**Background**

Hotels, event halls and shopping centres want to serve cocktails without a bartender, and want the mixing to draw a crowd. The product is a robotic cocktail bar: a kiosk with a counter, in which a robot arm mixes each drink in front of the guests. Guests stand on three sides. Staff refill and clean it from the rear.

**Goals**

- Serve mixed, shaken, iced drinks from twelve spirits, in measures of 30 ml.
- Finish a drink within 90 seconds while guests stand at the counter.
- Hold cups for at least 50 drinks, and its own fresh and waste water, since few sites have plumbing.
- Let guests order at the bar, and show pictures that can be seen across the room.
- Whatever the mixed drink touches is food-safe and comes off for washing without tools.

**Constraints**

- Volume: 100 a year.
- Floor space 2.0 x 2.0 m; height at most 2.3 m. It must roll into place and stand firm on an uneven floor.
- Mass: 350 kg.
- Supply: one 230 V, 16 A socket; at most 3000 W.
- A guest may lean on the counter with 500 N.
- Bottles: 700 ml, up to 300 mm high and 80 mm across, neck bore 19 mm. Cups: 240 ml, 80 mm across the rim, 75 mm high.
- Indoors, with daily spills of water, syrup and spirits.
- People near the moving arm must be protected to ISO 10218-2, ISO 13855 and ISO/TS 15066.
- Build cost: 30,000 euros.
- The maker is a mid-sized builder of special machines. It can call on machining, sheet metal, welding, coating, castings, extrusions, mouldings, printed plastics, glass, electronics and the usual suppliers of drives and catering equipment.

## Design

**Everything within one arm's sweep**

One arm has to reach twelve spirits, ice, cups, rinse water and the guests' places. A straight bar of 2.0 m puts its ends 1000 mm from the middle, and a small arm doesn't get there without a track as a seventh axis. I put the arm on the kiosk's axis and the stations round it. The shoulder stands 30 mm ahead of the waist axis; 225 mm of upper arm and a forearm 282 mm long with 45 mm of offset bring the wrist to 540 mm. The shaker hangs 226 mm beyond, so its axis reaches 766 mm. Pouring at radius 755 uses 505 of the 511 mm between shoulder and wrist, so little is left over.

For the spirits I compare twelve pumps with twelve bought measuring valves. Pumps need twelve motors and twelve lines to clean. A measuring valve has no drive: the arm lifts its lever with the shaker's mouth, 10 of the 12 mm it has, against 20 N at most. The valves win on cost. They hang in two rows, on hangers at radii 510 and 660.

Something must carry them. A mast would stand in the arm's swing, so four stainless posts, 76 x 2, stand at radius 780 and carry a round canopy. The price is that the tool has to draw in when it passes a post. The canopy is aluminium: its soffit is 2.3 m² of 2 mm sheet, which weighs 12 kg instead of 36 in steel.

**Drum and counter**

The drum is a welded frame of 40 x 40 x 2 steel tube with pan and deck of 2 mm and skins of 1.5 mm. At 100 a year, laser-cut, rolled and folded sheet needs no tools of its own. Six levelling castors carry it. The edge between a front and a side castor lies 585 mm from the axis, so a guest's 500 N at radius 890 tips with 500 x 0.305 = 153 N m, against 310 x 9.81 x 0.585 = 1780 N m with the lighter sheets that it still needs. Over the edge between a side and a rear castor, 506 mm out, the counter's end tips with 500 x 0.296 = 148 N m against 1540.

The counter is a separate weldment at 900 mm, lowered over the posts and screwed to the deck from above. Its rim is 73 x 1.5 mm and spans at most 710 mm between legs: 500 x 710 / 4 over 1332 mm³ is 67 MPa, without the top's help.

A welded deck isn't flat enough to set posts on. Each post stands on 2 mm of shims and floats by 2.5 mm in its holes; the counter clears it by 6 mm, under a trim ring set in silicone.

**Lifting a valve at full stretch**

I estimate 6 kg for the upper arm, 3 for the elbow, 2.2 for the forearm, 1 for the wrist and 1.4 for tool and drink, and rate the arm for a payload of 1.5 kg. All reducers are sealed strain wave units with crossed roller bearings.

- J1 only accelerates: about 2 kg m² x 21 rad/s² = 42 N m, against 56 peak. A 200 W motor through 1.5 and 50 to 1 turns it.
- J2 holds about 33 N m of links at an outer valve, and 20 N x 0.688 m = 14 from the valve: 47 of 52 rated. Near guests the drive allows no more than those 52, so the links have to be weighed before release. Its 200 W motor gives 0.64 x 1.5 x 100 = 96 N m before losses.
- J3 holds about 15 N m and takes 10 more from the valve. That is over its rated 21 but under its peak of 44, for a moment only. Its 150 W motor gives 0.48 x 1.4 x 50 = 34 N m before losses.
- J4 needs about 3.3 N m with the wrist bent square, of 5.4 rated.
- J5 needs 3.3, and 20 N x 0.226 m = 4.5 more under a valve: again over the rated 5.4 and under the peak of 19. J4 and J5 have 50 W motors.
- J6 turns the tool near its own centre. Even 50 mm off, 1.4 kg asks 0.7 N m of 3.7. A stepper turns its reducer without a belt.
- The lid's servo presses the seal with 10 N at 59 mm, 0.6 N m of 0.65 rated. The 10 N is an estimate: if it measures higher, the seal must be squeezed less.

A motor in line with the J2 reducer would end 165 mm from the arm's middle plane. With the motor below and a belt beside it, the cover ends at 89 mm, so J1 to J5 are all belted. The upper arm bends back into a knee, which holds the J3 motor. That bend limits J2 to 80 degrees backward.

At J2, J3 and J5 the reducer carries one side and a ball bearing the other. Only the reducer locates the joint along its axis; the bearing's outer ring slides. The links are milled from 6061, since castings would need the same seats machined afterwards. The covers are sintered nylon, because 100 sets a year don't repay moulds.

The cables run through the hollow J1 and J4 reducers and the hollow trunnions, and so twist instead of bending. Of the cables that move, only the tool's loops outside, low enough to pass under the valves' levers.

**Guests at an open bar**

A glass screen round the counter would be 4.2 m long. At 1 m high and 6 mm thick it weighs 63 kg, and it needs hatches. I leave the bar open and make the arm gentle. Four laser scanners under the skirt see people out to 2700 mm from the axis: 874 of reach, 0.38 s x 1600 mm/s = 608, and 1166 for a scan plane 86 mm high. Once somebody is inside, the arm doesn't stop, or no drink would ever be finished. A safe monitor holds the tool to 250 mm/s over the counter and 500 inside it, and the drives limit their torque. By my estimate, still to be measured, that spares a hand (140 N), but not the face of a guest who leans in (65 N). So a 4 mm polycarbonate screen of 20 kg has to close the rim, its hatches locked while the arm is near, ordering screen and stop button outside.

Two stop buttons, the rear scanner's inner field, the monitor and a drive at its torque limit all stop the arm. No stop lifts by itself, because a person on the counter is above the scan plane; staff look over the bar and press reset.

**Water above electrics**

The ice maker stands at the rear, over the switchgear. There the deck has one opening only, with a welded hood round it, and a kerb leads leaks to a drain over the drip tray. Two 18 l cans stand in that tray, which is stainless and welded tight. It keeps only about 2.5 litres free round them, so it catches drips and not a burst can. Leak probes and float switches therefore cut the pump, which runs for 20 s at most. Neither holds back 18 litres. A kerb of 30 mm on the floor pan would keep in about 8 round the tray, so it stands 70 mm high, and the door sill behind it 73: 0.264 m² of free floor x 70 mm is 18.5 litres, a full can.

**Building and servicing it**

The drum is welded and coated first, then come mirror, posts and counter. The arm is built from base to wrist on the bench and bolted down with four M8. Then follow the canopy, the hangers, the roof with the display, and the electrics and cans through two rear openings, on which the doors are then hung. The deck glass has a slot open to the rear, so once the ordering screen and the front of the rim's screen are off, it lifts and slides out to the front with the arm in place. Pads and ordering screen come off from above.

**Against the brief**

- Floor space: met, 1800 x 1559 mm, measured over the rear stop button. Height: met, 2254 mm.
- Rolling: met, on six castors of 500 kg each. Standing firm: each foot screws down by itself and lifts its wheel 4.5 mm; its travel has to be checked against the floors to be expected.
- Mass: missed. I estimate about 383 kg empty, and 403 with the screen; water, bottles and cups add 33. The cup tower is aluminium, 4 kg instead of 11 in steel. The sheets of drum, doors and counter have to become aluminium too, which saves about 93 of their 145 kg and leaves 310 empty, 343 with stock. That is to be weighed; strength, stiffness and the joints to the steel frame, which can't be welded, are to be worked out.
- Power: met at the ratings. Supplies of 1600 W at about 90% and an ice maker of 380 W take about 2150 W, from one 16 A inlet. The drives' supply can double its 1000 W for 5 s, to 3260 W in all, so it may give 1700 W at most. All axes at top speed and peak torque would need 1270 W, but a move is fastest when it no longer accelerates: I count on half, which at 60% efficiency takes about 1100 W. The peak is to be measured.
- Twelve spirits in 30 ml measures: met. The bottles end 40 mm under the soffit. Shaken and iced: the arm shakes, and the ice maker gives 25 kg a day; mixing and chilling are to be tried out.
- Cups: met, a stack of 60. Own water: met, 18 l fresh and 18 l waste. Over 50 drinks that is 0.36 l each for rinse and ice; a trial must show whether it rinses clean.
- Ordering: met, with a 13.3 inch touch screen on the counter. Pictures: met toward the front, with a 29 inch bar display on the canopy. Under it, the bottles would hide about 60% of a 32 inch display's width. The picture, 698 x 196 mm, starts at 2044 mm. The canopy's edge is 2018 high and 90 ahead of it, so eyes at 1600 see all of it from 90 x 418 / 26 = 1450 mm away; at 10 m it still covers 1.1 degrees in height. Toward the sides, where guests stand too, pictures are missed: that takes a display on each side and a larger 24 V supply, or the buyer's word that the front is enough, which isn't in yet. The display ends at 2254 mm; the last 46 are left for levelling the castors.
- 90 seconds: to be tested, with the recipe that takes the most measures. I estimate 35 s of slow moves with one measure, without the waits for valve and ice.
- Washing: met. Two thumb screws free the shaker and one the lid's plug; steel, acetal and silicone touch the drink. The silicone is of food grade; the acetal's grade has still to be specified.
- Spills: to be tested, with water poured on counter and deck.
- 500 N on the counter: to be tested at the rim, outside a leg and between legs.
- Protection of guests: missed for faces while the rim is open. I estimate under 140 N at the counter; fields and forces have to be measured on every site. Full speed is only for a show behind ropes.
- Cost: not costed; every piece has to be priced against the 30,000 euros before release. Undriven valves, sheet metal without tooling, printed covers and bought reducers serve it.

**Faces still unguarded**

The rim's screen and the aluminium sheets of drum, doors and counter aren't in the model that follows. Both hold up its release, and so does the open question of displays toward the sides.

design.py (build123d, millimetres) builds the pieces and their assembly, and ends with product, the parts list, where each made piece names the folder of its shop programs. Its other words: bodies: what moves as one, the first standing still; joins: how the copies of a body hold; joints: a tree, each at 0 in the pose drawn; couples: gears, screws, belts and cables; cables: drawn only; order: each copy with the way it comes from, and how far; show: about six seconds of the product at work; carries: the load of its use; yearly: how many are made in a year; spec: the ratings, loads, sizes and flows of such a product; drives: what moves each axis; tools: tool points with their payload. Part 1 of 7:

FILE: design.py
"""Robotic cocktail bar: a round kiosk with twelve measuring valves and a six-axis arm that carries a shaker."""

import math
from functools import cache
from types import SimpleNamespace as Sizes

from build123d import *


# ---------------------------------------------------------------- shop standards
CUT = Mode.SUBTRACT
PITCH = {3: 0.5, 4: 0.7, 5: 0.8, 6: 1, 8: 1.25, 12: 1.5}
CLEAR = {3: 3.4, 4: 4.5, 5: 5.5, 6: 6.6, 8: 9}
COUNTERBORE = {3: 6, 4: 7.5, 5: 9.5, 6: 11}
CAP_HEAD = {3: 5.5, 4: 7, 5: 8.5, 6: 10, 8: 13}  # ISO 4762
BUTTON_HEAD = {3: 5.7, 4: 7.6, 5: 9.5, 6: 10.5}  # ISO 7380
LEAD = 0.5  # lead-in chamfer of seats and spigots
SLIP, WIDE_SLIP = 0.04, 0.15  # a spigot is this much under its bore; the second from 100 on
SLIDING = 0.01  # a support bearing's seat is H7, so much over its ring
JOURNAL_OVER, BEARING_FLOAT = 0.01, 0.4  # its journal is m5, and the seat's floor stands back: the reducer alone locates a joint along its axis
SLOT_TRAVEL, SLOT_PLAY = 1, 0.02  # a dowel's slot is so much longer than wide, and so much wider than its dowel
EDGE_BREAK = 0.3  # on the cut edges of large sheets that a hand meets; the holes of clinch parts stay square
LOCK_WASHER_T = 0.6
CLINCH = {3: (4.2, 6.3, 1.5), 4: (5.4, 7.9, 2), 6: (8.7, 11, 4)}  # self-clinching nuts: hole, body, height
RIVET_NUT = Sizes(hole=6, head=9, proud=1, thread=(-5.5, -10))  # M4
GROMMET = {12: (8, 16), 16: (12, 21), 20: (15, 25), 25: (19, 31), 40: (32, 48)}  # by their holes: bore, flange
TENSION = 3  # travel of a motor in its slots


def along(r, angle, about=(0, 0)):
    return about[0] + r * math.cos(math.radians(angle)), about[1] + r * math.sin(math.radians(angle))


def circle_of(pcd, count, start=0, about=(0, 0)):
    return [along(pcd / 2, start + 360 * k / count, about) for k in range(count)]


def corners(dx, dy, about=(0, 0)):
    return [(about[0] + i * dx / 2, about[1] + j * dy / 2) for i in (-1, 1) for j in (-1, 1)]


def moved(frame, points):
    return [tuple((frame * Pos(x, y)).position)[:2] for x, y in points]


def round_kiosk(r, azimuth):
    """A place in plan; the azimuth counts from the front toward the right."""
    return along(r, azimuth - 90)


FLIP = Rot(180, 0, 0)
ON_X, ON_Y = Location(Plane.YZ), Location(Plane.ZX)  # features along x are placed by (y, z), along y by (z, x)


def up_at(frame, z, points):
    return [frame * Pos(x, y, z) for x, y in points]


def down_at(frame, z, points):
    return [frame * Pos(x, y, z) * FLIP for x, y in points]


# ---------------------------------------------------------------- sketches
def outline(*points):
    """A polygon; a third number rounds that corner."""
    with BuildSketch() as sketch:
        with BuildLine():
            ends = []
            for before, here, after in zip(points[-1:] + points[:-1], points, points[1:] + points[:1]):
                p, r = Vector(here[:2]), here[2] if len(here) > 2 else 0
                a, b = (Vector(before[:2]) - p).normalized(), (Vector(after[:2]) - p).normalized()
                half = math.acos(a.dot(b)) / 2
                ends.append((p + a * r / math.tan(half), p + b * r / math.tan(half)))
                if r:
                    ThreePointArc(ends[-1][0], p + (a + b).normalized() * (r / math.sin(half) - r), ends[-1][1])
            for (_, start), (end, _) in zip(ends, ends[1:] + ends[:1]):
                if (end - start).length > 1e-6:
                    Line(start, end)
        make_face()
    return sketch.sketch


def rectangle(xs, ys, r=0):
    return outline((xs[0], ys[0], r), (xs[1], ys[0], r), (xs[1], ys[1], r), (xs[0], ys[1], r))


def runs(circles, inset=0):
    """The straight runs of a band laid anticlockwise round circles (x, y, r; hollow where r is negative): start, end, outward angle."""
    found = []
    for (x0, y0, r0), (x1, y1, r1) in zip(circles, circles[1:] + circles[:1]):
        angle = math.degrees(math.atan2(y1 - y0, x1 - x0) - math.acos((r0 - r1) / math.hypot(x1 - x0, y1 - y0)))
        found.append((along(r0 - inset, angle, (x0, y0)), along(r1 - inset, angle, (x1, y1)), angle))
    return found


def contour(circles, inset=0):
    """The face inside that band, set in by inset."""
    straight = runs(circles, inset)
    with BuildSketch() as sketch:
        with BuildLine():
            for (x, y, r), (_, arrive, a0), (leave, end, a1) in zip(circles, straight[-1:] + straight[:-1], straight):
                turn = (a1 - a0) % 360 if r > 0 else -((a0 - a1) % 360)
                ThreePointArc(arrive, along(r - inset, a0 + turn / 2, (x, y)), leave)
                Line(leave, end)
        make_face()
    return sketch.sketch


def on_rim(circles, picks, inset=4.5):
    """Screw places (x, y, outward angle) in a link's wall, each picked by its run and its share of the way along it."""
    straight = runs(circles, inset)
    return [(*(a + (b - a) * share for a, b in zip(*straight[k][:2])), straight[k][2]) for k, share in picks]


def plan(spots):
    return [spot[:2] for spot in spots]


def sector(r0, r1, first, last):
    """Part of a ring between two azimuths."""
    with BuildSketch() as sketch:
        with BuildLine():
            for r in (r0, r1):
                ThreePointArc(*[round_kiosk(r, a) for a in (first, (first + last) / 2, last)])
            for a in (first, last):
                Line(round_kiosk(r0, a), round_kiosk(r1, a))
        make_face()
    return sketch.sketch


def flat_backed(r, back):
    with BuildSketch() as sketch:
        Circle(r)
        with Locations((0, back + r)):
            Rectangle(2 * r, 2 * r, mode=CUT)
    return sketch.sketch


def folded(points, t, r):
    """The section of a sheet t thick that lies to the left of a line through the points, with inside bend radius r."""
    ways = [(Vector(b) - Vector(a)).normalized() for a, b in zip(points, points[1:])]
    near, far = [], []
    for p, u, v in zip(points, ways[:1] + ways, ways + ways[-1:]):
        turn, shift = u.cross(v).Z, Vector(-u.Y - v.Y, u.X + v.X) * t / (1 + u.dot(v))
        radii = (0, 0) if abs(turn) < 1e-6 else (r + t, r) if turn > 0 else (r, r + t)
        near.append((*p, radii[0]))
        far.append((p[0] + shift.X, p[1] + shift.Y, radii[1]))
    return outline(*near, *far[::-1])


def slot_shape(at, width, travel, angle=0):
    with BuildSketch() as sketch:
        with Locations(*at):
            SlotCenterToCenter(travel, width, rotation=angle)
    return sketch.sketch


# ---------------------------------------------------------------- features, used inside BuildPart
def slab(sketch, z0, z1, mode=Mode.ADD, on=Location()):
    extrude(on * Pos(0, 0, z0) * sketch, amount=z1 - z0, dir=Plane(on).z_dir, mode=mode)


def lathe(*profile, mode=Mode.ADD, on=Location()):
    """Revolves a profile of (diameter, z) or (diameter, z, corner radius)."""
    revolve(on * Location(Plane.XZ) * outline(*[(p[0] / 2, *p[1:]) for p in profile]), Axis(on.position, Plane(on).z_dir), mode=mode)


def block(xs, ys, zs, mode=Mode.ADD):
    with Locations(tuple(sum(v) / 2 for v in (xs, ys, zs))):
        Box(*[abs(b - a) for a, b in (xs, ys, zs)], mode=mode)


def disc(d, z0, z1, at=((0, 0),), mode=Mode.ADD, on=Location()):
    with Locations(*[on * Pos(x, y, (z0 + z1) / 2) for x, y in at]):
        Cylinder(d / 2, abs(z1 - z0), mode=mode)


def hole(d, z0, z1, at=((0, 0),), on=Location()):
    disc(d, z0, z1, at, CUT, on)


def seat(d, mouth, floor, on=Location()):
    """A bore with a lead-in at its mouth."""
    lead = math.copysign(LEAD, floor - mouth)
    lathe((0, mouth), (d + 2 * LEAD, mouth), (d, mouth + lead), (d, floor), (0, floor), mode=CUT, on=on)


def spigot(d, root, tip, on=Location(), play=None):
    """A pilot for a bore of d, with a lead-in at its tip."""
    d -= play or (SLIP if d < 100 else WIDE_SLIP)
    lathe((0, root), (d, root), (d, tip - math.copysign(LEAD, tip - root)), (d - 2 * LEAD, tip), (0, tip), on=on)


def tapped(m, mouth, end, at=((0, 0),), on=Location()):
    """A blind thread; its core hole runs two pitches further."""
    hole(m, mouth, end, at, on)
    hole(m - PITCH[m], end, end + math.copysign(2 * PITCH[m], end - mouth), at, on)


def sunk(m, mouth, head, end, at=((0, 0),), on=Location()):
    """A counterbored hole for a cap screw whose head bears at head."""
    hole(COUNTERBORE[m], mouth, head, at, on)
    hole(CLEAR[m], head, end, at, on)


def hole_and_slot(d, mouth, floor, dowels, on=Location()):
    """For a pair of dowels: a reamed hole locates the piece on the first, and a slot that points at it clocks the piece on the second."""
    (x0, y0), (x1, y1) = dowels
    hole(d, mouth, floor, dowels[:1], on)
    slab(slot_shape(dowels[1:], d + SLOT_PLAY, SLOT_TRAVEL, math.degrees(math.atan2(y1 - y0, x1 - x0))), mouth, floor, CUT, on)


def edges_at(part, *heights):
    return [e for e in part.edges() for z in heights if abs(e.bounding_box().min.Z - z) < 1e-4 and e.bounding_box().size.Z < 1e-4]


def cut_edges(part, t):
    """The edges of a flat or rolled sheet, on both its faces."""
    return part.edges().filter_by(lambda e: e.length > 2 * t)


def rim_at(part, z):
    """The outline of a sheet's face at that height."""
    return list(max(part.faces().filter_by(Plane.XY).filter_by(lambda face: abs(face.center().Z - z) < 1e-4), key=lambda face: face.area).outer_wire().edges())


def cutouts_at(part, z):
    """The rims of the slots and windows in that face, without its round holes."""
    faces = part.faces().filter_by(Plane.XY).filter_by(lambda face: abs(face.center().Z - z) < 1e-4)
    return [edge for face in faces for wire in face.inner_wires() if wire.edges().filter_by(GeomType.LINE) for edge in wire.edges()]


def break_edges(edges, size):
    """Too large to tumble, these sheets are chamfered at the bench with a hand tool; a size of 0 leaves the sheet as the laser cuts it."""
    if size:
        chamfer(edges, size)


# ---------------------------------------------------------------- standard parts
@cache
def make_cap_screw(m, length):
    with BuildPart() as screw:
        lathe((0, m), (0.9 * CAP_HEAD[m], m), (CAP_HEAD[m], 0.9 * m), (CAP_HEAD[m], 0), (m, 0), (m, 0.1 * m - length), (0.8 * m, -length), (0, -length))
        with BuildSketch(Plane.XY.offset(m)):
            RegularPolygon(0.4 * m, 6, major_radius=False)
        extrude(amount=-0.55 * m, mode=CUT)
    return screw.part


@cache
def make_button_screw(m, length):
    with BuildPart() as screw:
        lathe((0, 0.55 * m), (0.8 * m, 0.55 * m), (0.9 * BUTTON_HEAD[m], 0.22 * m), (BUTTON_HEAD[m], 0.08 * m), (BUTTON_HEAD[m], 0), (m, 0), (m, 0.1 * m - length), (0.8 * m, -length), (0, -length))
        with BuildSketch(Plane.XY.offset(0.55 * m)):
            RegularPolygon(0.31 * m, 6, major_radius=False)
        extrude(amount=-0.35 * m, mode=CUT)
    return screw.part


@cache
def make_set_screw(m, length):
    with BuildPart() as screw:
        lathe((0, 0), (m, 0), (m, 0.15 * m - length), (0.7 * m, -length), (0, -length))
        with BuildSketch():
            RegularPolygon(m / 4, 6, major_radius=False)
        extrude(amount=-length / 2, mode=CUT)
    return screw.part


@cache
def make_nut(m, flats, height):
    with BuildPart() as nut:
        with BuildSketch():
            RegularPolygon(flats / 2, 6, major_radius=False)
            Circle(m / 2, mode=CUT)
        extrude(amount=height)
    return nut.part


@cache
def make_lock_washer(m):
    with BuildPart() as washer:
        disc(2 * m, 0, LOCK_WASHER_T)
        hole(m + 0.3, 0, LOCK_WASHER_T)
        with PolarLocations(m, 14):
            Box(2.4, 0.5, 3, mode=CUT)
    return washer.part


@cache
def make_washer(bore, outside, t):
    with BuildPart() as washer:
        disc(outside, 0, t)
        hole(bore, 0, t)
    return washer.part


@cache
def make_clinch_nut(m):
    shank, body, height = CLINCH[m]
    with BuildPart() as nut:
        lathe((m, -0.9), (shank, -0.9), (shank, 0), (body, 0), (body, height), (m, height))
    return nut.part


@cache
def make_rivet_nut():
    nut, (neck, end) = RIVET_NUT, RIVET_NUT.thread
    with BuildPart() as body:
        lathe((4, end), (nut.hole - 0.8, end), (nut.hole, end + 0.4), (nut.hole, 0), (nut.head, 0), (nut.head, nut.proud), (4.7, nut.proud), (4.7, neck), (4, neck))
    return body.part


@cache
def make_dowel(d, length):
    with BuildPart() as pin:
        lathe((0, 0), (0.8 * d, 0), (d, 0.1 * d), (d, length - 0.1 * d), (0.8 * d, length), (0, length))
    return pin.part


@cache
def make_standoff(m, flats, length, stud):
    with BuildPart() as post:
        with BuildSketch():
            RegularPolygon(flats / 2, 6, major_radius=False)
        extrude(amount=length)
        disc(m, -stud, 0)
        hole(m, length, length - 2 * m)
    return post.part


@cache
def make_bearing_ring(bore, outside, width):
    with BuildPart() as ring:
        disc(outside, 0, width)
        hole(bore, 0, width)
        chamfer(ring.edges().filter_by(GeomType.CIRCLE), 0.3)
    return ring.part


HOLLOW_20 = Sizes(od=95, flange=8, pcd=84, screws=12, body=74, depth=25.5, out=19, back=31.5, bore=21, shaft=26, out_d=62, out_pcd=46, out_screws=8, out_m=4, in_d=34, in_pcd=27.5)
HOLLOW_17 = Sizes(od=84, flange=7, pcd=74, screws=12, body=64, depth=28.5, out=20, back=35.5, bore=19, shaft=24, out_d=54, out_pcd=40, out_screws=12, out_m=3, in_d=32, in_pcd=25.5)
HOLLOW_14 = Sizes(od=74, flange=7, pcd=64, screws=8, body=54, depth=26, out=19, back=32.5, bore=14, shaft=18, out_d=45, out_pcd=34, out_screws=8, out_m=3, in_d=27, in_pcd=20.5)
FLAT_14 = Sizes(od=55, height=20, pcd=49, screws=6, pilot=28, out=25, out_d=40, out_pcd=31.5, recess=20, shaft=8)  # output to ISO 9409-1-31.5-4-M5
SERVO_200 = Sizes(frame=60, pilot=50, pcd=70, m=5, shaft=11, reach=25, body=50, brake=36, encoder=15)
SERVO_150 = Sizes(frame=40, pilot=30, pcd=46, m=4, shaft=8, reach=25, body=59, brake=36, encoder=13)
SERVO_50 = Sizes(frame=40, pilot=30, pcd=46, m=4, shaft=8, reach=17, body=34, brake=36, encoder=13)
WAIST_SERVO, ROLL_SERVO = (Sizes(**{**vars(motor), "brake": 14}) for motor in (SERVO_200, SERVO_50))  # with slim round brakes
STEPPER = Sizes(frame=35, pilot=22, pcd=36.8, m=3, shaft=5, reach=22, body=34, brake=0, encoder=10)  # NEMA 14
BELT_PITCH, PULLEY_FLANGE, PULLEY_PLAY, PULLEY_HUB, PULLEY_TOP, PULLEY_WEB = 3, 1, 1.3, 6, 7.3, 4  # HTD 3M
BEARING_6805 = Sizes(bore=25, inner=28.8, outer=29.4, od=37, width=7)
BEARING_6803 = Sizes(bore=17, inner=19.9, outer=20.5, od=26, width=5)


def belt_stage(motor_teeth, wheel_teeth, belt_teeth, width):
    r1, r2 = (n * BELT_PITCH / (2 * math.pi) for n in (wheel_teeth, motor_teeth))
    free = (belt_teeth * BELT_PITCH - math.pi * (r1 + r2)) / 4
    face = width + PULLEY_PLAY
    return Sizes(motor=motor_teeth, wheel=wheel_teeth, teeth=belt_teeth, width=width, face=face, r1=r1, r2=r2, centres=free + math.sqrt(free**2 - (r1 - r2) ** 2 / 2),
                 on_hub=PULLEY_HUB + PULLEY_FLANGE + face / 2, on_wheel=PULLEY_TOP - PULLEY_FLANGE - face / 2)


J1_BELT, J2_BELT, J3_BELT = belt_stage(32, 48, 75, 9), belt_stage(32, 48, 117, 9), belt_stage(30, 42, 119, 9)
J4_BELT, J5_BELT = belt_stage(24, 36, 54, 6), belt_stage(24, 24, 96, 6)


def flange_holes(unit, about=(0, 0)):
    return circle_of(unit.pcd, unit.screws, 180 / unit.screws, about)


def output_holes(unit):
    return circle_of(unit.out_pcd, unit.out_screws, 180 / unit.out_screws)


def motor_holes(motor, about=(0, 0)):
    return circle_of(motor.pcd, 4, 45, about)


ISO_HOLES, ISO_DOWEL = circle_of(FLAT_14.out_pcd, 4, 45), [(0, FLAT_14.out_pcd / 2)]


def make_reducer_housing(unit):
    with BuildPart() as case:
        lathe((unit.shaft + 0.6, -unit.depth), (unit.body - 1.6, -unit.depth), (unit.body, 0.8 - unit.depth), (unit.body, 0), (unit.od, 0), (unit.od, unit.flange), (unit.body, unit.flange),
              (unit.body, unit.out - 3), (unit.out_d + 0.6, unit.out - 3), (unit.out_d + 0.6, 2), (unit.shaft + 0.6, 2))
        hole(3.5, 0, unit.flange, flange_holes(unit))
    return case.part


def make_reducer_output(unit):
    with BuildPart() as output:
        lathe((unit.shaft + 0.6, 2.3), (unit.out_d, 2.3), (unit.out_d, unit.out - LEAD), (unit.out_d - 2 * LEAD, unit.out), (unit.shaft + 0.6, unit.out))
        hole(unit.out_m, unit.out, unit.out - 2 * unit.out_m, output_holes(unit))
    return output.part


def make_reducer_input(unit):
    with BuildPart() as shaft:
        lathe((unit.bore, -unit.back), (unit.in_d, -unit.back), (unit.in_d, -unit.depth - 0.4), (unit.shaft, -unit.depth - 0.4), (unit.shaft, unit.out + 1), (unit.bore, unit.out + 1))
        hole(3, -unit.back, 5 - unit.back, circle_of(unit.in_pcd, 6))
    return shaft.part


@cache
def make_flat_reducer_housing():
    unit = FLAT_14
    with BuildPart() as case:
        lathe((14.6, -2), (unit.pilot, -2), (unit.pilot, 0), (unit.od - 1, 0), (unit.od, 0.5), (unit.od, unit.height), (unit.out_d + 0.6, unit.height), (unit.out_d + 0.6, 2), (14.6, 2))
        hole(CLEAR[3], 0, unit.height, flange_holes(unit))
    return case.part


@cache
def make_flat_reducer_output():
    unit = FLAT_14
    with BuildPart() as output:
        lathe((35.6, 2.3), (unit.out_d, 2.3), (unit.out_d, unit.out - LEAD), (unit.out_d - 2 * LEAD, unit.out), (unit.recess, unit.out), (unit.recess, unit.out - 3), (0, unit.out - 3), (0, 14), (35.6, 14))
        hole(5, unit.out, unit.out - 7, ISO_HOLES + ISO_DOWEL)
    return output.part


def make_wave_generator(with_shaft):
    with BuildPart() as cam:
        lathe((0, -2), (14, -2), (14, 4), (35, 4), (35, 13), (0, 13))
        if with_shaft:
            disc(FLAT_14.shaft, -2, -SERVO_50.reach)
            block((FLAT_14.shaft / 2 - 0.5, 9), (-9, 9), (-2, -SERVO_50.reach), CUT)
        else:
            hole(STEPPER.shaft + SLIP, -2, 13)
            block((STEPPER.shaft / 2 - 0.5 + SLIP / 2, 4), (-3, 3), (-2, 13))  # bears on the flat of the motor's shaft
    return cam.part


def make_motor_stator(motor):
    with BuildPart() as stator:
        slab(rectangle(*[(-motor.frame / 2, motor.frame / 2)] * 2, 5 if motor.m != 4 else 3), -motor.body, 0)
        disc(motor.pilot, 0, 2)
        for turn in (45, 135, 225, 315):  # flutes behind the flange
            with Locations(Rot(0, 0, turn)):
                block((0.56 * motor.frame, motor.frame), (-20, 20), (-motor.body, -10), CUT)
        hole(motor.frame / 2 + 1, -8, 6 - motor.body)
        hole(motor.shaft + 0.4, 2, -motor.body)
        hole(motor.m, 0, -8, motor_holes(motor))
    return stator.part


def make_motor_rotor(motor):
    with BuildPart() as rotor:
        disc(motor.shaft, motor.reach, -motor.body - motor.brake - motor.encoder / 2)
        disc(motor.frame / 2, -9, 7 - motor.body)
        block((motor.shaft / 2 - 0.5, 9), (-9, 9), (2, motor.reach), CUT)
    return rotor.part


def make_motor_brake(motor):
    with BuildPart() as brake:
        slab(rectangle(*[(-motor.frame / 2, motor.frame / 2)] * 2, motor.frame / 4), -motor.body - motor.brake, -motor.body)
        hole(motor.shaft + 0.4, -motor.body, -motor.body - motor.brake)
    return brake.part


def make_slim_brake(motor):
    with BuildPart() as brake:
        disc(0.85 * motor.frame, -motor.body - motor.brake, -motor.body)
        hole(motor.shaft + 0.4, -motor.body, -motor.body - motor.brake)
    return brake.part


def make_motor_encoder(motor):
    front = -motor.body - motor.brake
    with BuildPart() as cap:
        lathe((0, front - motor.encoder), (0.85 * motor.frame, front - motor.encoder, 2), (0.85 * motor.frame, front), (0, front))
        hole(motor.shaft + 0.4, front, front - motor.encoder / 2 - 0.5)
    return cap.part


def toothed_rim(teeth, z, face, flanged):
    """Teeth from z upward. The motor's pulley guides the belt between two flanges; the reducer's has none, so that the belt slides onto it from the side."""
    tip = teeth * BELT_PITCH / math.pi - 0.76
    with BuildSketch() as wheel:
        Circle(tip / 2)
        with PolarLocations(tip / 2, teeth):
            Rectangle(2.6, 1.9, mode=CUT)
    slab(wheel.sketch, z, z + face + 2 * PULLEY_FLANGE)
    if flanged:
        for low in (z, z + PULLEY_FLANGE + face):
            disc(round(tip + 3.6), low, low + PULLEY_FLANGE)


def make_hub_pulley(stage, bore, flanged=True):
    with BuildPart() as pulley:
        disc(bore + 8, 0, PULLEY_HUB)
        toothed_rim(stage.motor, PULLEY_HUB, stage.face, flanged)
        hole(bore, 0, 30)
        hole(3, 0, bore, [(0, PULLEY_HUB / 2)], ON_X)
    return pulley.part


def make_reducer_pulley(stage, unit):
    with BuildPart() as pulley:
        toothed_rim(stage.wheel, PULLEY_TOP - stage.face - 2 * PULLEY_FLANGE, stage.face, False)
        hole(unit.in_d, 0, -10)
        hole(unit.in_d, PULLEY_WEB, 10)
        hole(unit.bore, 0, PULLEY_WEB)
        hole(3.2, 0, PULLEY_WEB, circle_of(unit.in_pcd, 3))
    return pulley.part


def make_belt(stage):
    """The reducer's pulley turns about z, the motor's at x = centres."""
    lean = math.asin((stage.r1 - stage.r2) / stage.centres)
    run, wrap = stage.centres * math.cos(lean), stage.r2 * (math.pi - 2 * lean)

    def point(s, out):
        if s < run:
            return along(s, -math.degrees(lean), along(stage.r1 + out, 90 - math.degrees(lean)))
        if s < run + wrap:
            return along(stage.r2 + out, 90 - math.degrees(lean + (s - run) / stage.r2), (stage.centres, 0))
        if s < 2 * run + wrap:
            return along(run + wrap - s, math.degrees(lean), along(stage.r2 + out, math.degrees(lean) - 90, (stage.centres, 0)))
        return along(stage.r1 + out, math.degrees(lean - (s - 2 * run - wrap) / stage.r1) - 90)

    with BuildPart() as belt:
        slab(contour([(0, 0, stage.r1 + 0.8), (stage.centres, 0, stage.r2 + 0.8)]), -stage.width / 2, stage.width / 2)
        with BuildSketch():
            Polygon(*[point((k + 0.5) * BELT_PITCH + s, out) for k in range(stage.teeth) for s, out in ((-0.9, -0.38), (-0.5, -1.4), (0.5, -1.4), (0.9, -0.38))][::-1], align=None)
        extrude(amount=stage.width, both=True, mode=CUT)
    return belt.part


# ================================================================ the arm
# Links are drawn in side view: x ahead, y up, z to the arm's right, where the belts run; the cables run on the left.
SHOULDER_AHEAD, SHOULDER_HIGH, UPPER_ARM, ELBOW_OFFSET, FOREARM, WRIST_TO_FLANGE = 30, 355, 225, 45, 282, 114
WAIST_POSE, WRIST_POSE = 5, -90
SIDE_WALL, COVER_WALL, COVER_SEAT = 9, 2.2, 4
GASKET, GASKET_FREE, COVER_STOP_D = 1, 1.5, 5.2  # a cover seats on the stops round its screws, and squeezes its foam by a third
SHUTTER_PLAY = 0.3
CROWN = [(0, 0), (0.3, 0.5), (0.58, 2.2), (0.8, 5.5), (0.94, 10), (1, 15)]  # share of a cover's height, and how far it has drawn in there

# ---- base
FOOT_X, FOOT_HALF, FOOT_T = (-115, 76), 76, 12
FOOT_BOLTS = [(x, y) for x in (63, -100) for y in (-63, 63)]
BASE_D, BASE_BORE, HEAD_LOW, HEAD_TOP, HEAD_D = 150, 130, 139, 150, 154
BASE_SCREWS = [along((BASE_D + BASE_BORE) / 4, a) for a in (-130, -65, 0, 65, 130)]
WINDOW_HALF, WINDOW_LOW = 35, 18
J1_MOTOR, J1_FACE, J1_PLATE_T = (-J1_BELT.centres, 0), 100, 4
J1_POSTS = [(x, s * y) for x, y in ((-32, 43), (10, 52)) for s in (-1, 1)]
BOX_BACK, BOX_HALF, BOX_WALL, BOX_LUG = -112, 40, 3, 4
BOX_SCREWS = [(x, y) for x in (-74, -98) for y in (-46, 46)]
SOCKETS, SOCKET_M = [(-19, 30), (19, 30)], 24
SENSOR_LEAD = (120, -92)
NECK_D, NECK_LOW, NECK_TOP, NECK_WEB = 148, 151, 190, 7
NECK_SCREWS, NECK_DOWELS, NECK_DOWEL_DEEP = corners(80, 44), [(-50, 0), (50, 0)], 8.5
SENSOR_Z, SENSOR_REACH, SENSOR_ARM_HALF, SENSOR_ARM_FACE = (HEAD_LOW + HEAD_TOP) / 2, 162, 3.5, 82
SENSOR_ARM_SCREWS, SENSOR_SCREWS = [(SENSOR_Z, -10), (SENSOR_Z, 10)], [(SENSOR_REACH - 16, SENSOR_Z), (SENSOR_REACH - 6, SENSOR_Z)]


def make_foot_plate():
    with BuildPart() as foot:
        slab(rectangle(FOOT_X, (-FOOT_HALF, FOOT_HALF), 12), 0, FOOT_T)
        spigot(BASE_BORE, FOOT_T, FOOT_T + 3)
        hole(BASE_BORE - 16, FOOT_T + 3, 5)
        hole(CLEAR[8], 0, FOOT_T, FOOT_BOLTS)
        sunk(5, 0, 6, FOOT_T, BASE_SCREWS)
        hole(4, 0, FOOT_T, BOX_SCREWS)
    return foot.part


def base_window():
    return rectangle((-WINDOW_HALF, WINDOW_HALF), (WINDOW_LOW, HEAD_TOP + 20), 9)


def make_base_shell():
    with BuildPart() as shell:
        disc(BASE_D, FOOT_T, HEAD_LOW)
        seat(BASE_BORE, FOOT_T, HEAD_LOW)
        seat(BASE_BORE, HEAD_LOW, FOOT_T)
        slab(base_window(), -BASE_D, 0, CUT, ON_X)
        tapped(5, FOOT_T, FOOT_T + 11, BASE_SCREWS)
        tapped(4, HEAD_LOW, HEAD_LOW - 11, BASE_SCREWS)
    return shell.part


def make_base_head():
    unit = HOLLOW_20
    with BuildPart() as head:
        lathe((0, HEAD_LOW), (HEAD_D - 2, HEAD_LOW), (HEAD_D, HEAD_LOW + 1), (HEAD_D, HEAD_TOP - 1), (HEAD_D - 2, HEAD_TOP), (0, HEAD_TOP))
        spigot(BASE_BORE, HEAD_LOW, HEAD_LOW - 3)
        hole(BASE_BORE - 6, HEAD_LOW, HEAD_LOW - 3)
        seat(unit.body, HEAD_TOP, HEAD_LOW)
        hole(3, HEAD_LOW, HEAD_TOP, flange_holes(unit))
        hole(5, HEAD_LOW, HEAD_TOP, J1_POSTS)
        sunk(4, HEAD_TOP, HEAD_TOP - 4.5, HEAD_LOW, BASE_SCREWS)
        tapped(3, HEAD_D / 2, HEAD_D / 2 - 8, SENSOR_ARM_SCREWS, ON_Y)
    return head.part


def motor_mount(motor, at, z0, z1, angle=0, window=TENSION):
    """Window and slots, along which a motor slides to tension its belt. The pulley is set on its shaft beforehand, and passes the window."""
    hole(motor.pilot + window, z0, z1, [at])
    slab(slot_shape(motor_holes(motor, at), CLEAR[motor.m], TENSION, angle), z0, z1, CUT)


def motor_seat(motor, at, z0, z1, on=Location()):
    """Pilot and screw holes in a sheet that moves with its motor."""
    hole(motor.pilot + 0.3, z0, z1, [at], on)
    hole(CLEAR[motor.m], z0, z1, motor_holes(motor, at), on)


def make_waist_motor_plate():
    """It slides on its posts, under screws that are driven from below, to tension the belt."""
    with BuildPart() as plate:
        slab(outline((-86, -33, 4), (-50, -33, 4), (-39, -50, 6), (19, -61, 5), (19, 61, 5), (-39, 50, 6), (-50, 33, 4), (-86, 33, 4)), 0, J1_PLATE_T)
        motor_seat(WAIST_SERVO, J1_MOTOR, 0, J1_PLATE_T)
        slab(rectangle((-14, 30), (-14, 14), 8), 0, J1_PLATE_T, CUT)
        slab(slot_shape(J1_POSTS, CLEAR[5], TENSION), 0, J1_PLATE_T, CUT)
    return plate.part


def make_connector_box():
    with BuildPart() as box:
        slab(rectangle((BOX_BACK, 0), (-BOX_HALF, BOX_HALF), 4), FOOT_T, HEAD_LOW - 0.5)
        fillet(edges_at(box, HEAD_LOW - 0.5), 3)
        for side in (-1, 1):
            block((-104, -68), (side * 30, side * 52), (FOOT_T, FOOT_T + BOX_LUG))
        block((BOX_BACK + BOX_WALL, 0), (BOX_WALL - BOX_HALF, BOX_HALF - BOX_WALL), (FOOT_T, HEAD_LOW - 0.5 - BOX_WALL), CUT)
        hole(BASE_D + 0.6, 0, HEAD_TOP)
        hole(CLEAR[4], FOOT_T, FOOT_T + BOX_LUG, BOX_SCREWS)
        hole(SOCKET_M + 0.5, BOX_BACK, BOX_BACK + BOX_WALL, SOCKETS, ON_X)
        hole(4, 0, BOX_HALF, [SENSOR_LEAD], ON_Y)
    return box.part


def make_sensor_arm():
    half, face = SENSOR_ARM_HALF, SENSOR_ARM_FACE
    with BuildPart() as arm:
        slab(outline((15, 70), (15, face), (half, face, 3.2), (half, SENSOR_REACH), (-half, SENSOR_REACH), (-half, face, 3.2), (-15, face), (-15, 70)), HEAD_TOP - 13, HEAD_TOP)
        hole(HEAD_D, 0, NECK_TOP)
        slab(slot_shape([(110, HEAD_TOP - 6.5)], 5, 28), -half, half, CUT, ON_X)
        hole(CLEAR[3], 70, face, SENSOR_ARM_SCREWS, ON_Y)
        hole(CLEAR[3], -half, half, SENSOR_SCREWS, ON_X)
    return arm.part


def make_cup_sensor():
    """It looks outward, and the arm shows it the cup in the fork."""
    side = SENSOR_ARM_HALF
    with BuildPart() as sensor:
        block((side, side + 11), (SENSOR_REACH - 22, SENSOR_REACH), (SENSOR_Z - 16, SENSOR_Z + 8))
        block((side + 2, side + 9), (SENSOR_REACH - 0.5, SENSOR_REACH), (SENSOR_Z - 13, SENSOR_Z + 5), CUT)
        disc(6, SENSOR_Z - 22, SENSOR_Z - 16, [(side + 5.5, SENSOR_REACH - 17), (side + 5.5, SENSOR_REACH - 5)])
        hole(3, side, side + 7, SENSOR_SCREWS, ON_X)
    return sensor.part


def reducer_nest(unit, face, flange_seat, web):
    """What a link that lies under z = face gives to the reducer that turns it: room for flange and screw heads, a pilot and the screw holes."""
    out = flange_seat - unit.out
    hole(unit.od + 3, face, flange_seat - unit.flange - 4.5)
    hole(unit.body + 4, face, out + 2)
    seat(unit.out_d, out + 2, out)
    hole(unit.shaft + 2, out, out - web)
    hole(CLEAR[unit.out_m], out, out - web, output_holes(unit))


NECK_FLOOR = HEAD_TOP + HOLLOW_20.out + NECK_WEB


def make_neck():
    unit, out = HOLLOW_20, HEAD_TOP + HOLLOW_20.out
    with BuildPart() as neck:
        lathe((104, NECK_LOW), (NECK_D - 2, NECK_LOW), (NECK_D, NECK_LOW + 1), (NECK_D, NECK_TOP - 1), (NECK_D - 2, NECK_TOP), (60, NECK_TOP), (60, NECK_FLOOR), (unit.shaft + 2, NECK_FLOOR),
              (unit.shaft + 2, out), (unit.body + 4, out - 6), (104, out - 6))
        hole(unit.body + 4, NECK_LOW, out - 2)
        disc(unit.body + 4, out - 2, out + 1)
        seat(unit.out_d, out - 2, out)
        seat(unit.shaft + 2, NECK_FLOOR, out)
        hole(CLEAR[4], out, NECK_FLOOR, output_holes(unit))
        sunk(6, out - 6, NECK_TOP - 10, NECK_TOP, NECK_SCREWS)
        hole(5, NECK_TOP, NECK_TOP - 9, NECK_DOWELS)
    return neck.part


def make_cable_sleeve(unit, collar, length):
    """Lines a reducer's spinning bore; its collar is pressed into the bare link, on a ring anvil, so that the force stays out of the reducer's bearing."""
    with BuildPart() as sleeve:
        lathe((unit.bore - 4.5, -length), (unit.bore - 2, -length), (unit.bore - 2, -collar), (unit.shaft + 1.06, -collar), (unit.shaft + 2.06, 0.5 - collar), (unit.shaft + 2.06, 0),
              (unit.shaft + 6, 0), (unit.shaft + 6, 2), (unit.bore - 2.5, 2), (unit.bore - 4.5, 1))
    return sleeve.part


def make_waist_sleeve():
    return make_cable_sleeve(HOLLOW_20, 5, 66)


def make_roll_sleeve():
    return make_cable_sleeve(HOLLOW_14, 5, 79)


# ---- covers and gaskets
def make_cover(circles, screws, base, height, side):
    """A crowned side cover with its screws in scallops; side is 1 on the right and -1 on the left."""
    def dome(wall):
        return [Pos(0, 0, base + share * (height - wall)) * contour(circles, wall + inset * min(1, height / 18) * (1 - wall / 15)) for share, inset in CROWN]

    with BuildPart() as room:
        loft(dome(COVER_WALL + 0.3))
        for x, y, angle in screws:
            slab(slot_shape([along(5, angle, (x, y))], 11.5, 10, angle), base, base + height, CUT)
    with BuildPart() as cover:
        loft(dome(0))
        add(room.part, mode=CUT)
        for x, y, angle in screws:
            slab(slot_shape([along(5, angle, (x, y))], 7, 10, angle), base + COVER_SEAT, base + height, CUT)
        disc(COVER_STOP_D, base - GASKET, base, plan(screws))
        hole(CLEAR[3], base - GASKET, base + COVER_SEAT, plan(screws))
        if side < 0:
            mirror(about=Plane.XY, mode=Mode.REPLACE)
    return cover.part


def make_gasket(circles, screws):
    with BuildPart() as gasket:
        slab(contour(circles), 0, GASKET_FREE)
        slab(contour(circles, SIDE_WALL), 0, GASKET_FREE, CUT)
        hole(COVER_STOP_D, 0, GASKET_FREE, plan(screws))
    return gasket.part


def bearing_seat(bearing, mouth, floor, at=(0, 0)):
    seat(bearing.od + SLIDING, mouth, mouth - bearing.width - BEARING_FLOAT, Pos(*at))
    hole(bearing.od - 3, mouth, floor, [at])


# ---- turret, about J2
TURRET_LOW, TURRET_ROOF = NECK_TOP - SHOULDER_HIGH, -72
TURRET = [(-84, TURRET_LOW + 18, 18), (28, TURRET_LOW + 18, 18), (71, -52, -25), (0, 0, 60), (-86, -25, -25), (-72, TURRET_ROOF - 30, 30)]
TURRET_BOX = [*TURRET[:2], (34, TURRET_ROOF - 12, 12), TURRET[-1]]
TURRET_GAP, TURRET_HALF, TURRET_COVER = 32, 62, 26
TURRET_COVER_SCREWS = on_rim(TURRET, [(0, 0.5), (1, 0.15), (2, 0.9), (3, 0.1), (5, 0.5)])
TURRET_ROOM, TURRET_SLOT = ((-76, 21), (TURRET_LOW + 12, TURRET_ROOF - 9), 11), (-60, 0)
TURRET_TRAY, TURRET_SUPPORT_TRAY, J2_FACE = 51, -42, 46
J2_MOTOR = (-12, -math.sqrt(J2_BELT.centres**2 - 12**2))
TURRET_SCREWS, TURRET_DOWELS = [(-85, -145), (-84, -100), (29.5, -145), (29.5, -90)], [(29.5, -118), (-85, -122)]
UNDER_TURRET = Pos(-SHOULDER_AHEAD, 0) * Rot(-90, 0, 0)  # the neck's plan, seen from the turret


def make_turret():
    with BuildPart() as turret:
        slab(contour(TURRET_BOX), -TURRET_GAP, TURRET_GAP)
        slab(contour(TURRET), TURRET_GAP, TURRET_HALF)
        slab(contour(TURRET, SIDE_WALL), TURRET_TRAY, TURRET_HALF, CUT)
        slab(rectangle(*TURRET_ROOM), -TURRET_GAP, J2_FACE, CUT)
        block(TURRET_SLOT, (TURRET_ROOF - 12, TURRET_ROOF + 1), (-TURRET_GAP, TURRET_GAP), CUT)
        seat(HOLLOW_20.body, TURRET_GAP, TURRET_TRAY)
        tapped(3, TURRET_GAP, TURRET_GAP + 9, flange_holes(HOLLOW_20))
        motor_mount(SERVO_200, J2_MOTOR, J2_FACE, TURRET_TRAY, 90)
        tapped(3, TURRET_HALF, TURRET_HALF - 7, plan(TURRET_COVER_SCREWS))
        tapped(5, -TURRET_GAP, 11 - TURRET_GAP, TURRET_SCREWS)
        hole(5, -TURRET_GAP, 9 - TURRET_GAP, TURRET_DOWELS)
        hole(56, TURRET_LOW, TURRET_LOW + 12, on=UNDER_TURRET)
        hole(6, TURRET_LOW, TURRET_LOW + 16, NECK_SCREWS, UNDER_TURRET)
        hole_and_slot(5, TURRET_LOW, TURRET_LOW + NECK_DOWEL_DEEP, NECK_DOWELS, UNDER_TURRET)
    return turret.part


def make_turret_support():
    with BuildPart() as support:
        slab(contour(TURRET), -TURRET_HALF, -TURRET_GAP)
        slab(contour(TURRET, SIDE_WALL), -TURRET_HALF, TURRET_SUPPORT_TRAY, CUT)
        slab(rectangle(TURRET_ROOM[0], (TURRET_ROOM[1][0], TURRET_ROOM[1][1] - 1), 11), TURRET_SUPPORT_TRAY, -TURRET_GAP, CUT)
        bearing_seat(BEARING_6805, -TURRET_GAP, TURRET_SUPPORT_TRAY)
        hole(CLEAR[5], TURRET_SUPPORT_TRAY, -TURRET_GAP, TURRET_SCREWS)
        hole_and_slot(5, -TURRET_GAP, TURRET_SUPPORT_TRAY, TURRET_DOWELS)
        tapped(3, -TURRET_HALF, 7 - TURRET_HALF, plan(TURRET_COVER_SCREWS))
    return support.part


def make_shutter(width, wall, half):
    """Closes the slot through which a reducer's output screws are driven; its lips lie on both sides of the wall."""
    play = SHUTTER_PLAY
    with BuildPart() as shutter:
        block((play - width / 2, width / 2 - play), (-wall - play, play), (play - half, half - play))
        for ys in ((play, play + 1.6), (-wall - play - 1.6, -wall - play)):
            block((-width / 2 - 2.5, width / 2 + 2.5), ys, (play - half, half - play))
        block((2 - width / 2, width / 2 - 2), (-wall - play - 1.6, play), (2 - half, half - 2), CUT)
    return shutter.part


def make_turret_shutter():
    return make_shutter(TURRET_SLOT[1] - TURRET_SLOT[0], TURRET_ROOF - TURRET_ROOM[1][1], TURRET_GAP)


def make_turret_cover_right():
    return make_cover(TURRET, TURRET_COVER_SCREWS, TURRET_HALF + GASKET, TURRET_COVER, 1)


def make_turret_cover_left():
    return make_cover(TURRET, TURRET_COVER_SCREWS, TURRET_HALF + GASKET, TURRET_COVER, -1)


@cache
def make_turret_gasket():
    return make_gasket(TURRET, TURRET_COVER_SCREWS)


# ---- trunnions, with z = 0 on the face of the link that they are sunk in
TRUNNION = Sizes(d=80, t=7, pcd=67, m=4, pocket=58, gap=2, bore=19, bearing=BEARING_6805)
SMALL_TRUNNION = Sizes(d=58, t=5, pcd=50, m=3, pocket=43, gap=1.5, bore=12, bearing=BEARING_6803)


def trunnion_holes(size, start=45):
    return circle_of(size.pcd, 4, start)


def journal_end(size):
    return -size.gap - size.bearing.width - 1


def make_any_trunnion(size):
    journal, shoulder, end = size.bearing.bore + JOURNAL_OVER, -size.gap, journal_end(size)
    with BuildPart() as trunnion:
        lathe((0, 0), (size.bearing.inner - 0.5, 0), (size.bearing.inner - 0.5, shoulder), (journal, shoulder), (journal, end + LEAD), (journal - 2 * LEAD, end), (0, end))
        spigot(size.d, 0, size.t)
        seat(size.bore, size.t, end)
        seat(size.bore, end, size.t)
        sunk(size.m, 0, size.m, size.t, trunnion_holes(size))
    return trunnion.part


@cache
def make_trunnion():
    return make_any_trunnion(TRUNNION)


def make_wrist_trunnion():
    return make_any_trunnion(SMALL_TRUNNION)


def make_any_liner(size):
    """Keeps the cables that twist in a trunnion off its metal."""
    outside, inside, collar, end = size.bore - 0.5, size.bore - 2.9, size.bearing.bore - 2, journal_end(size)
    with BuildPart() as liner:
        lathe((inside, end - 1.2, 0.8), (collar, end - 1.2), (collar, end), (outside, end), (outside, size.t + 0.5), (inside, size.t + 0.5, 0.8))
    return liner.part


@cache
def make_trunnion_liner():
    return make_any_liner(TRUNNION)


def make_wrist_liner():
    return make_any_liner(SMALL_TRUNNION)


def trunnion_nest(size, face, web, start=45):
    seat(size.d, face, face + size.t)
    hole(size.pocket, face, web)
    tapped(size.m, face + size.t, face + size.t + 2.5 * size.m, trunnion_holes(size, start))


# ---- upper arm, about J2: it bends back to a knee, which holds the elbow's motor
KNEE_AT, KNEE_R, KNEE_FLAT, TONGUE_R, TONGUE_HALF, NECK_HALF = (-46, 120), 56, 17, 56, 30, 42
KNEE_LEAN = math.degrees(math.atan2(KNEE_AT[1], KNEE_AT[0]))
KNEE_SPAN = math.dist(KNEE_AT, (0, UPPER_ARM))
KNEE = Pos(*KNEE_AT) * Rot(0, 0, math.degrees(math.atan2(UPPER_ARM - KNEE_AT[1], -KNEE_AT[0])))  # x toward J3; the cheeks are drawn here
WAISTS = [(*along(NECK_HALF + 30, KNEE_LEAN + side, (KNEE_AT[0] / 2, KNEE_AT[1] / 2)), -30) for side in (-90, 90)]
TONGUE = [(0, 0, TONGUE_R), WAISTS[0], (*KNEE_AT, KNEE_R), WAISTS[1]]
CHEEK = [(0, 0, KNEE_R), (KNEE_SPAN / 2, -201, -150), (KNEE_SPAN, 0, 54)]
CHEEK_GAP, CHEEK_HALF, CHEEK_COVER = 46, 70, 24
CHEEK_COVER_SCREWS = on_rim(CHEEK, [(0, 0.1), (1, 0.9), (2, 0.1), (2, 0.9)]) + [(*along(KNEE_R - 4.5, 180), 180), (*along(49.5, 0, (KNEE_SPAN, 0)), 0)]
CHEEK_TRAY, SUPPORT_TRAY, J3_FACE = 62, -56, 58
J3_MOTOR, KNEE_ROOM = (KNEE_SPAN - J3_BELT.centres, 0), ((-33, 12.5), (-36, 23), 7)
KNEE_SCREWS, KNEE_DOWELS, KNEE_DOWEL_DEEP = [(5, 37), (-22, 33), (-40, -6), (2, -41)], [(-9, 33), (-39.5, 11)], 9
J2_WEB, PASSAGE_D, PASSAGE_Z, PASSAGE_END = 7, 22, -9, 108
PASSAGE = Rot(0, 0, KNEE_LEAN) * Pos(0, 0, PASSAGE_Z) * ON_X


def make_upper_arm():
    with BuildPart() as arm:
        slab(contour(TONGUE), -TONGUE_HALF, TONGUE_HALF)
        slab(rectangle((KNEE_FLAT, 80), (-60, 60)), -TONGUE_HALF, TONGUE_HALF, CUT, KNEE)  # the elbow swings here
        fillet(arm.edges().filter_by(Axis.Z).filter_by(lambda e: abs((KNEE.inverse() * Pos(e.center())).position.X - KNEE_FLAT) < 1e-3), 8)
        fillet(edges_at(arm, -TONGUE_HALF, TONGUE_HALF), 4)
        reducer_nest(HOLLOW_20, TONGUE_HALF, TURRET_GAP, J2_WEB)
        trunnion_nest(TRUNNION, -TONGUE_HALF, TURRET_GAP - HOLLOW_20.out - J2_WEB, KNEE_LEAN + 45)
        slab(rectangle(*KNEE_ROOM), -TONGUE_HALF, TONGUE_HALF, CUT, KNEE)
        hole(PASSAGE_D, -TONGUE_R, PASSAGE_END, on=PASSAGE)
        for side in (-1, 1):
            tapped(5, side * TONGUE_HALF, side * (TONGUE_HALF - 11), KNEE_SCREWS, KNEE)
        hole(5, TONGUE_HALF, TONGUE_HALF - KNEE_DOWEL_DEEP, KNEE_DOWELS, KNEE)  # the support has none: it centres itself on its bearing
    return arm.part


def cheek_blank(side, tray):
    slab(contour(CHEEK), side * CHEEK_GAP, side * CHEEK_HALF)
    with BuildSketch() as boss:
        Circle(KNEE_R)
        with Locations((KNEE_FLAT + KNEE_R, 0)):
            Rectangle(2 * KNEE_R, 3 * KNEE_R, mode=CUT)
        fillet(boss.vertices().group_by(Axis.X)[-1], 8)
        add(contour(CHEEK), mode=Mode.INTERSECT)
    slab(boss.sketch, side * TONGUE_HALF, side * CHEEK_GAP)
    slab(contour(CHEEK, SIDE_WALL), tray, side * CHEEK_HALF, CUT)
    hole(CLEAR[5], side * TONGUE_HALF, tray, KNEE_SCREWS)
    tapped(3, side * CHEEK_HALF, side * (CHEEK_HALF - 7), plan(CHEEK_COVER_SCREWS))


def make_upper_arm_cheek():
    with BuildPart() as cheek:
        cheek_blank(1, CHEEK_TRAY)
        hole_and_slot(5, TONGUE_HALF, TONGUE_HALF + KNEE_DOWEL_DEEP, KNEE_DOWELS)
        slab(rectangle(*KNEE_ROOM), TONGUE_HALF, J3_FACE, CUT)
        motor_mount(SERVO_150, J3_MOTOR, J3_FACE, CHEEK_TRAY, window=4)
        seat(HOLLOW_17.body, CHEEK_GAP, CHEEK_TRAY, Pos(KNEE_SPAN, 0))
        tapped(3, CHEEK_GAP, CHEEK_GAP + 10, flange_holes(HOLLOW_17, (KNEE_SPAN, 0)))
    return cheek.part


def make_upper_arm_support():
    with BuildPart() as support:
        cheek_blank(-1, SUPPORT_TRAY)
        slab(rectangle(*KNEE_ROOM), -TONGUE_HALF, SUPPORT_TRAY, CUT)
        bearing_seat(BEARING_6805, -CHEEK_GAP, SUPPORT_TRAY, (KNEE_SPAN, 0))
    return support.part


def make_core_plug():
    d = PASSAGE_D - 0.3
    with BuildPart() as plug:
        lathe((0, 0), (d, 0), (d, 6.5), (d - 1, 7), (d - 3, 7), (d - 3, 1.5), (0, 1.5))
    return plug.part


def make_upper_arm_cover_right():
    return make_cover(CHEEK, CHEEK_COVER_SCREWS, CHEEK_HALF + GASKET, CHEEK_COVER, 1)


def make_upper_arm_cover_left():
    return make_cover(CHEEK, CHEEK_COVER_SCREWS, CHEEK_HALF + GASKET, CHEEK_COVER, -1)


@cache
def make_upper_arm_gasket():
    return make_gasket(CHEEK, CHEEK_COVER_SCREWS)


# ---- elbow, about J3
ELBOW_HALF, ELBOW_ROUND, ELBOW_NOSE, ELBOW_TOP, J4_SEAT = 44, 10, 95, 86, 84
ELBOW = [(0, 0, 52), (52, -6, 16), (90, -12, -16), (125, 20, 16), (125, ELBOW_TOP - 16, 16), (0, ELBOW_TOP - 62, 62)]
CAP_LOW, CAP_END, CAP_TAB_LOW, CAP_TAB_D = 62, 66, 81, 22
CAP_REAR, CAP_NOSE = (0, 0), (0, 71)  # its two screws
BRIDGE_T, BRIDGE_SCREWS = 4, [(z, CAP_REAR[1]) for z in (-35, 35)]
ELBOW_ROOM, ELBOW_FLOOR, J3_WEB = ((-29, 20), (-40, 61), 11), -14, 6
J4_FACE, J4_BRACKET_T, J4_SHIMS, SMALL_WAY = 33, 2, TENSION / 2, 16
J4_MOTOR = (ELBOW_OFFSET - math.sqrt(J4_BELT.centres**2 - 4**2), -4)
J4_BRACKET_SCREWS, J4_BRACKET_TOP = [(-35, 17), (29, 17)], CAP_LOW + J4_SHIMS + J4_BRACKET_T
ROLL_AXIS = Pos(0, ELBOW_OFFSET) * ON_X


def elbow_body(wall=0):
    with BuildPart() as body:
        slab(contour(ELBOW, wall), wall - ELBOW_HALF, ELBOW_HALF - wall)
        fillet(edges_at(body, wall - ELBOW_HALF, ELBOW_HALF - wall), ELBOW_ROUND - wall)
    return body.part


def cap_tab(play=0):
    return slot_shape([(0, CAP_NOSE[1] - 3)], CAP_TAB_D - 2 * play, 6, 90)
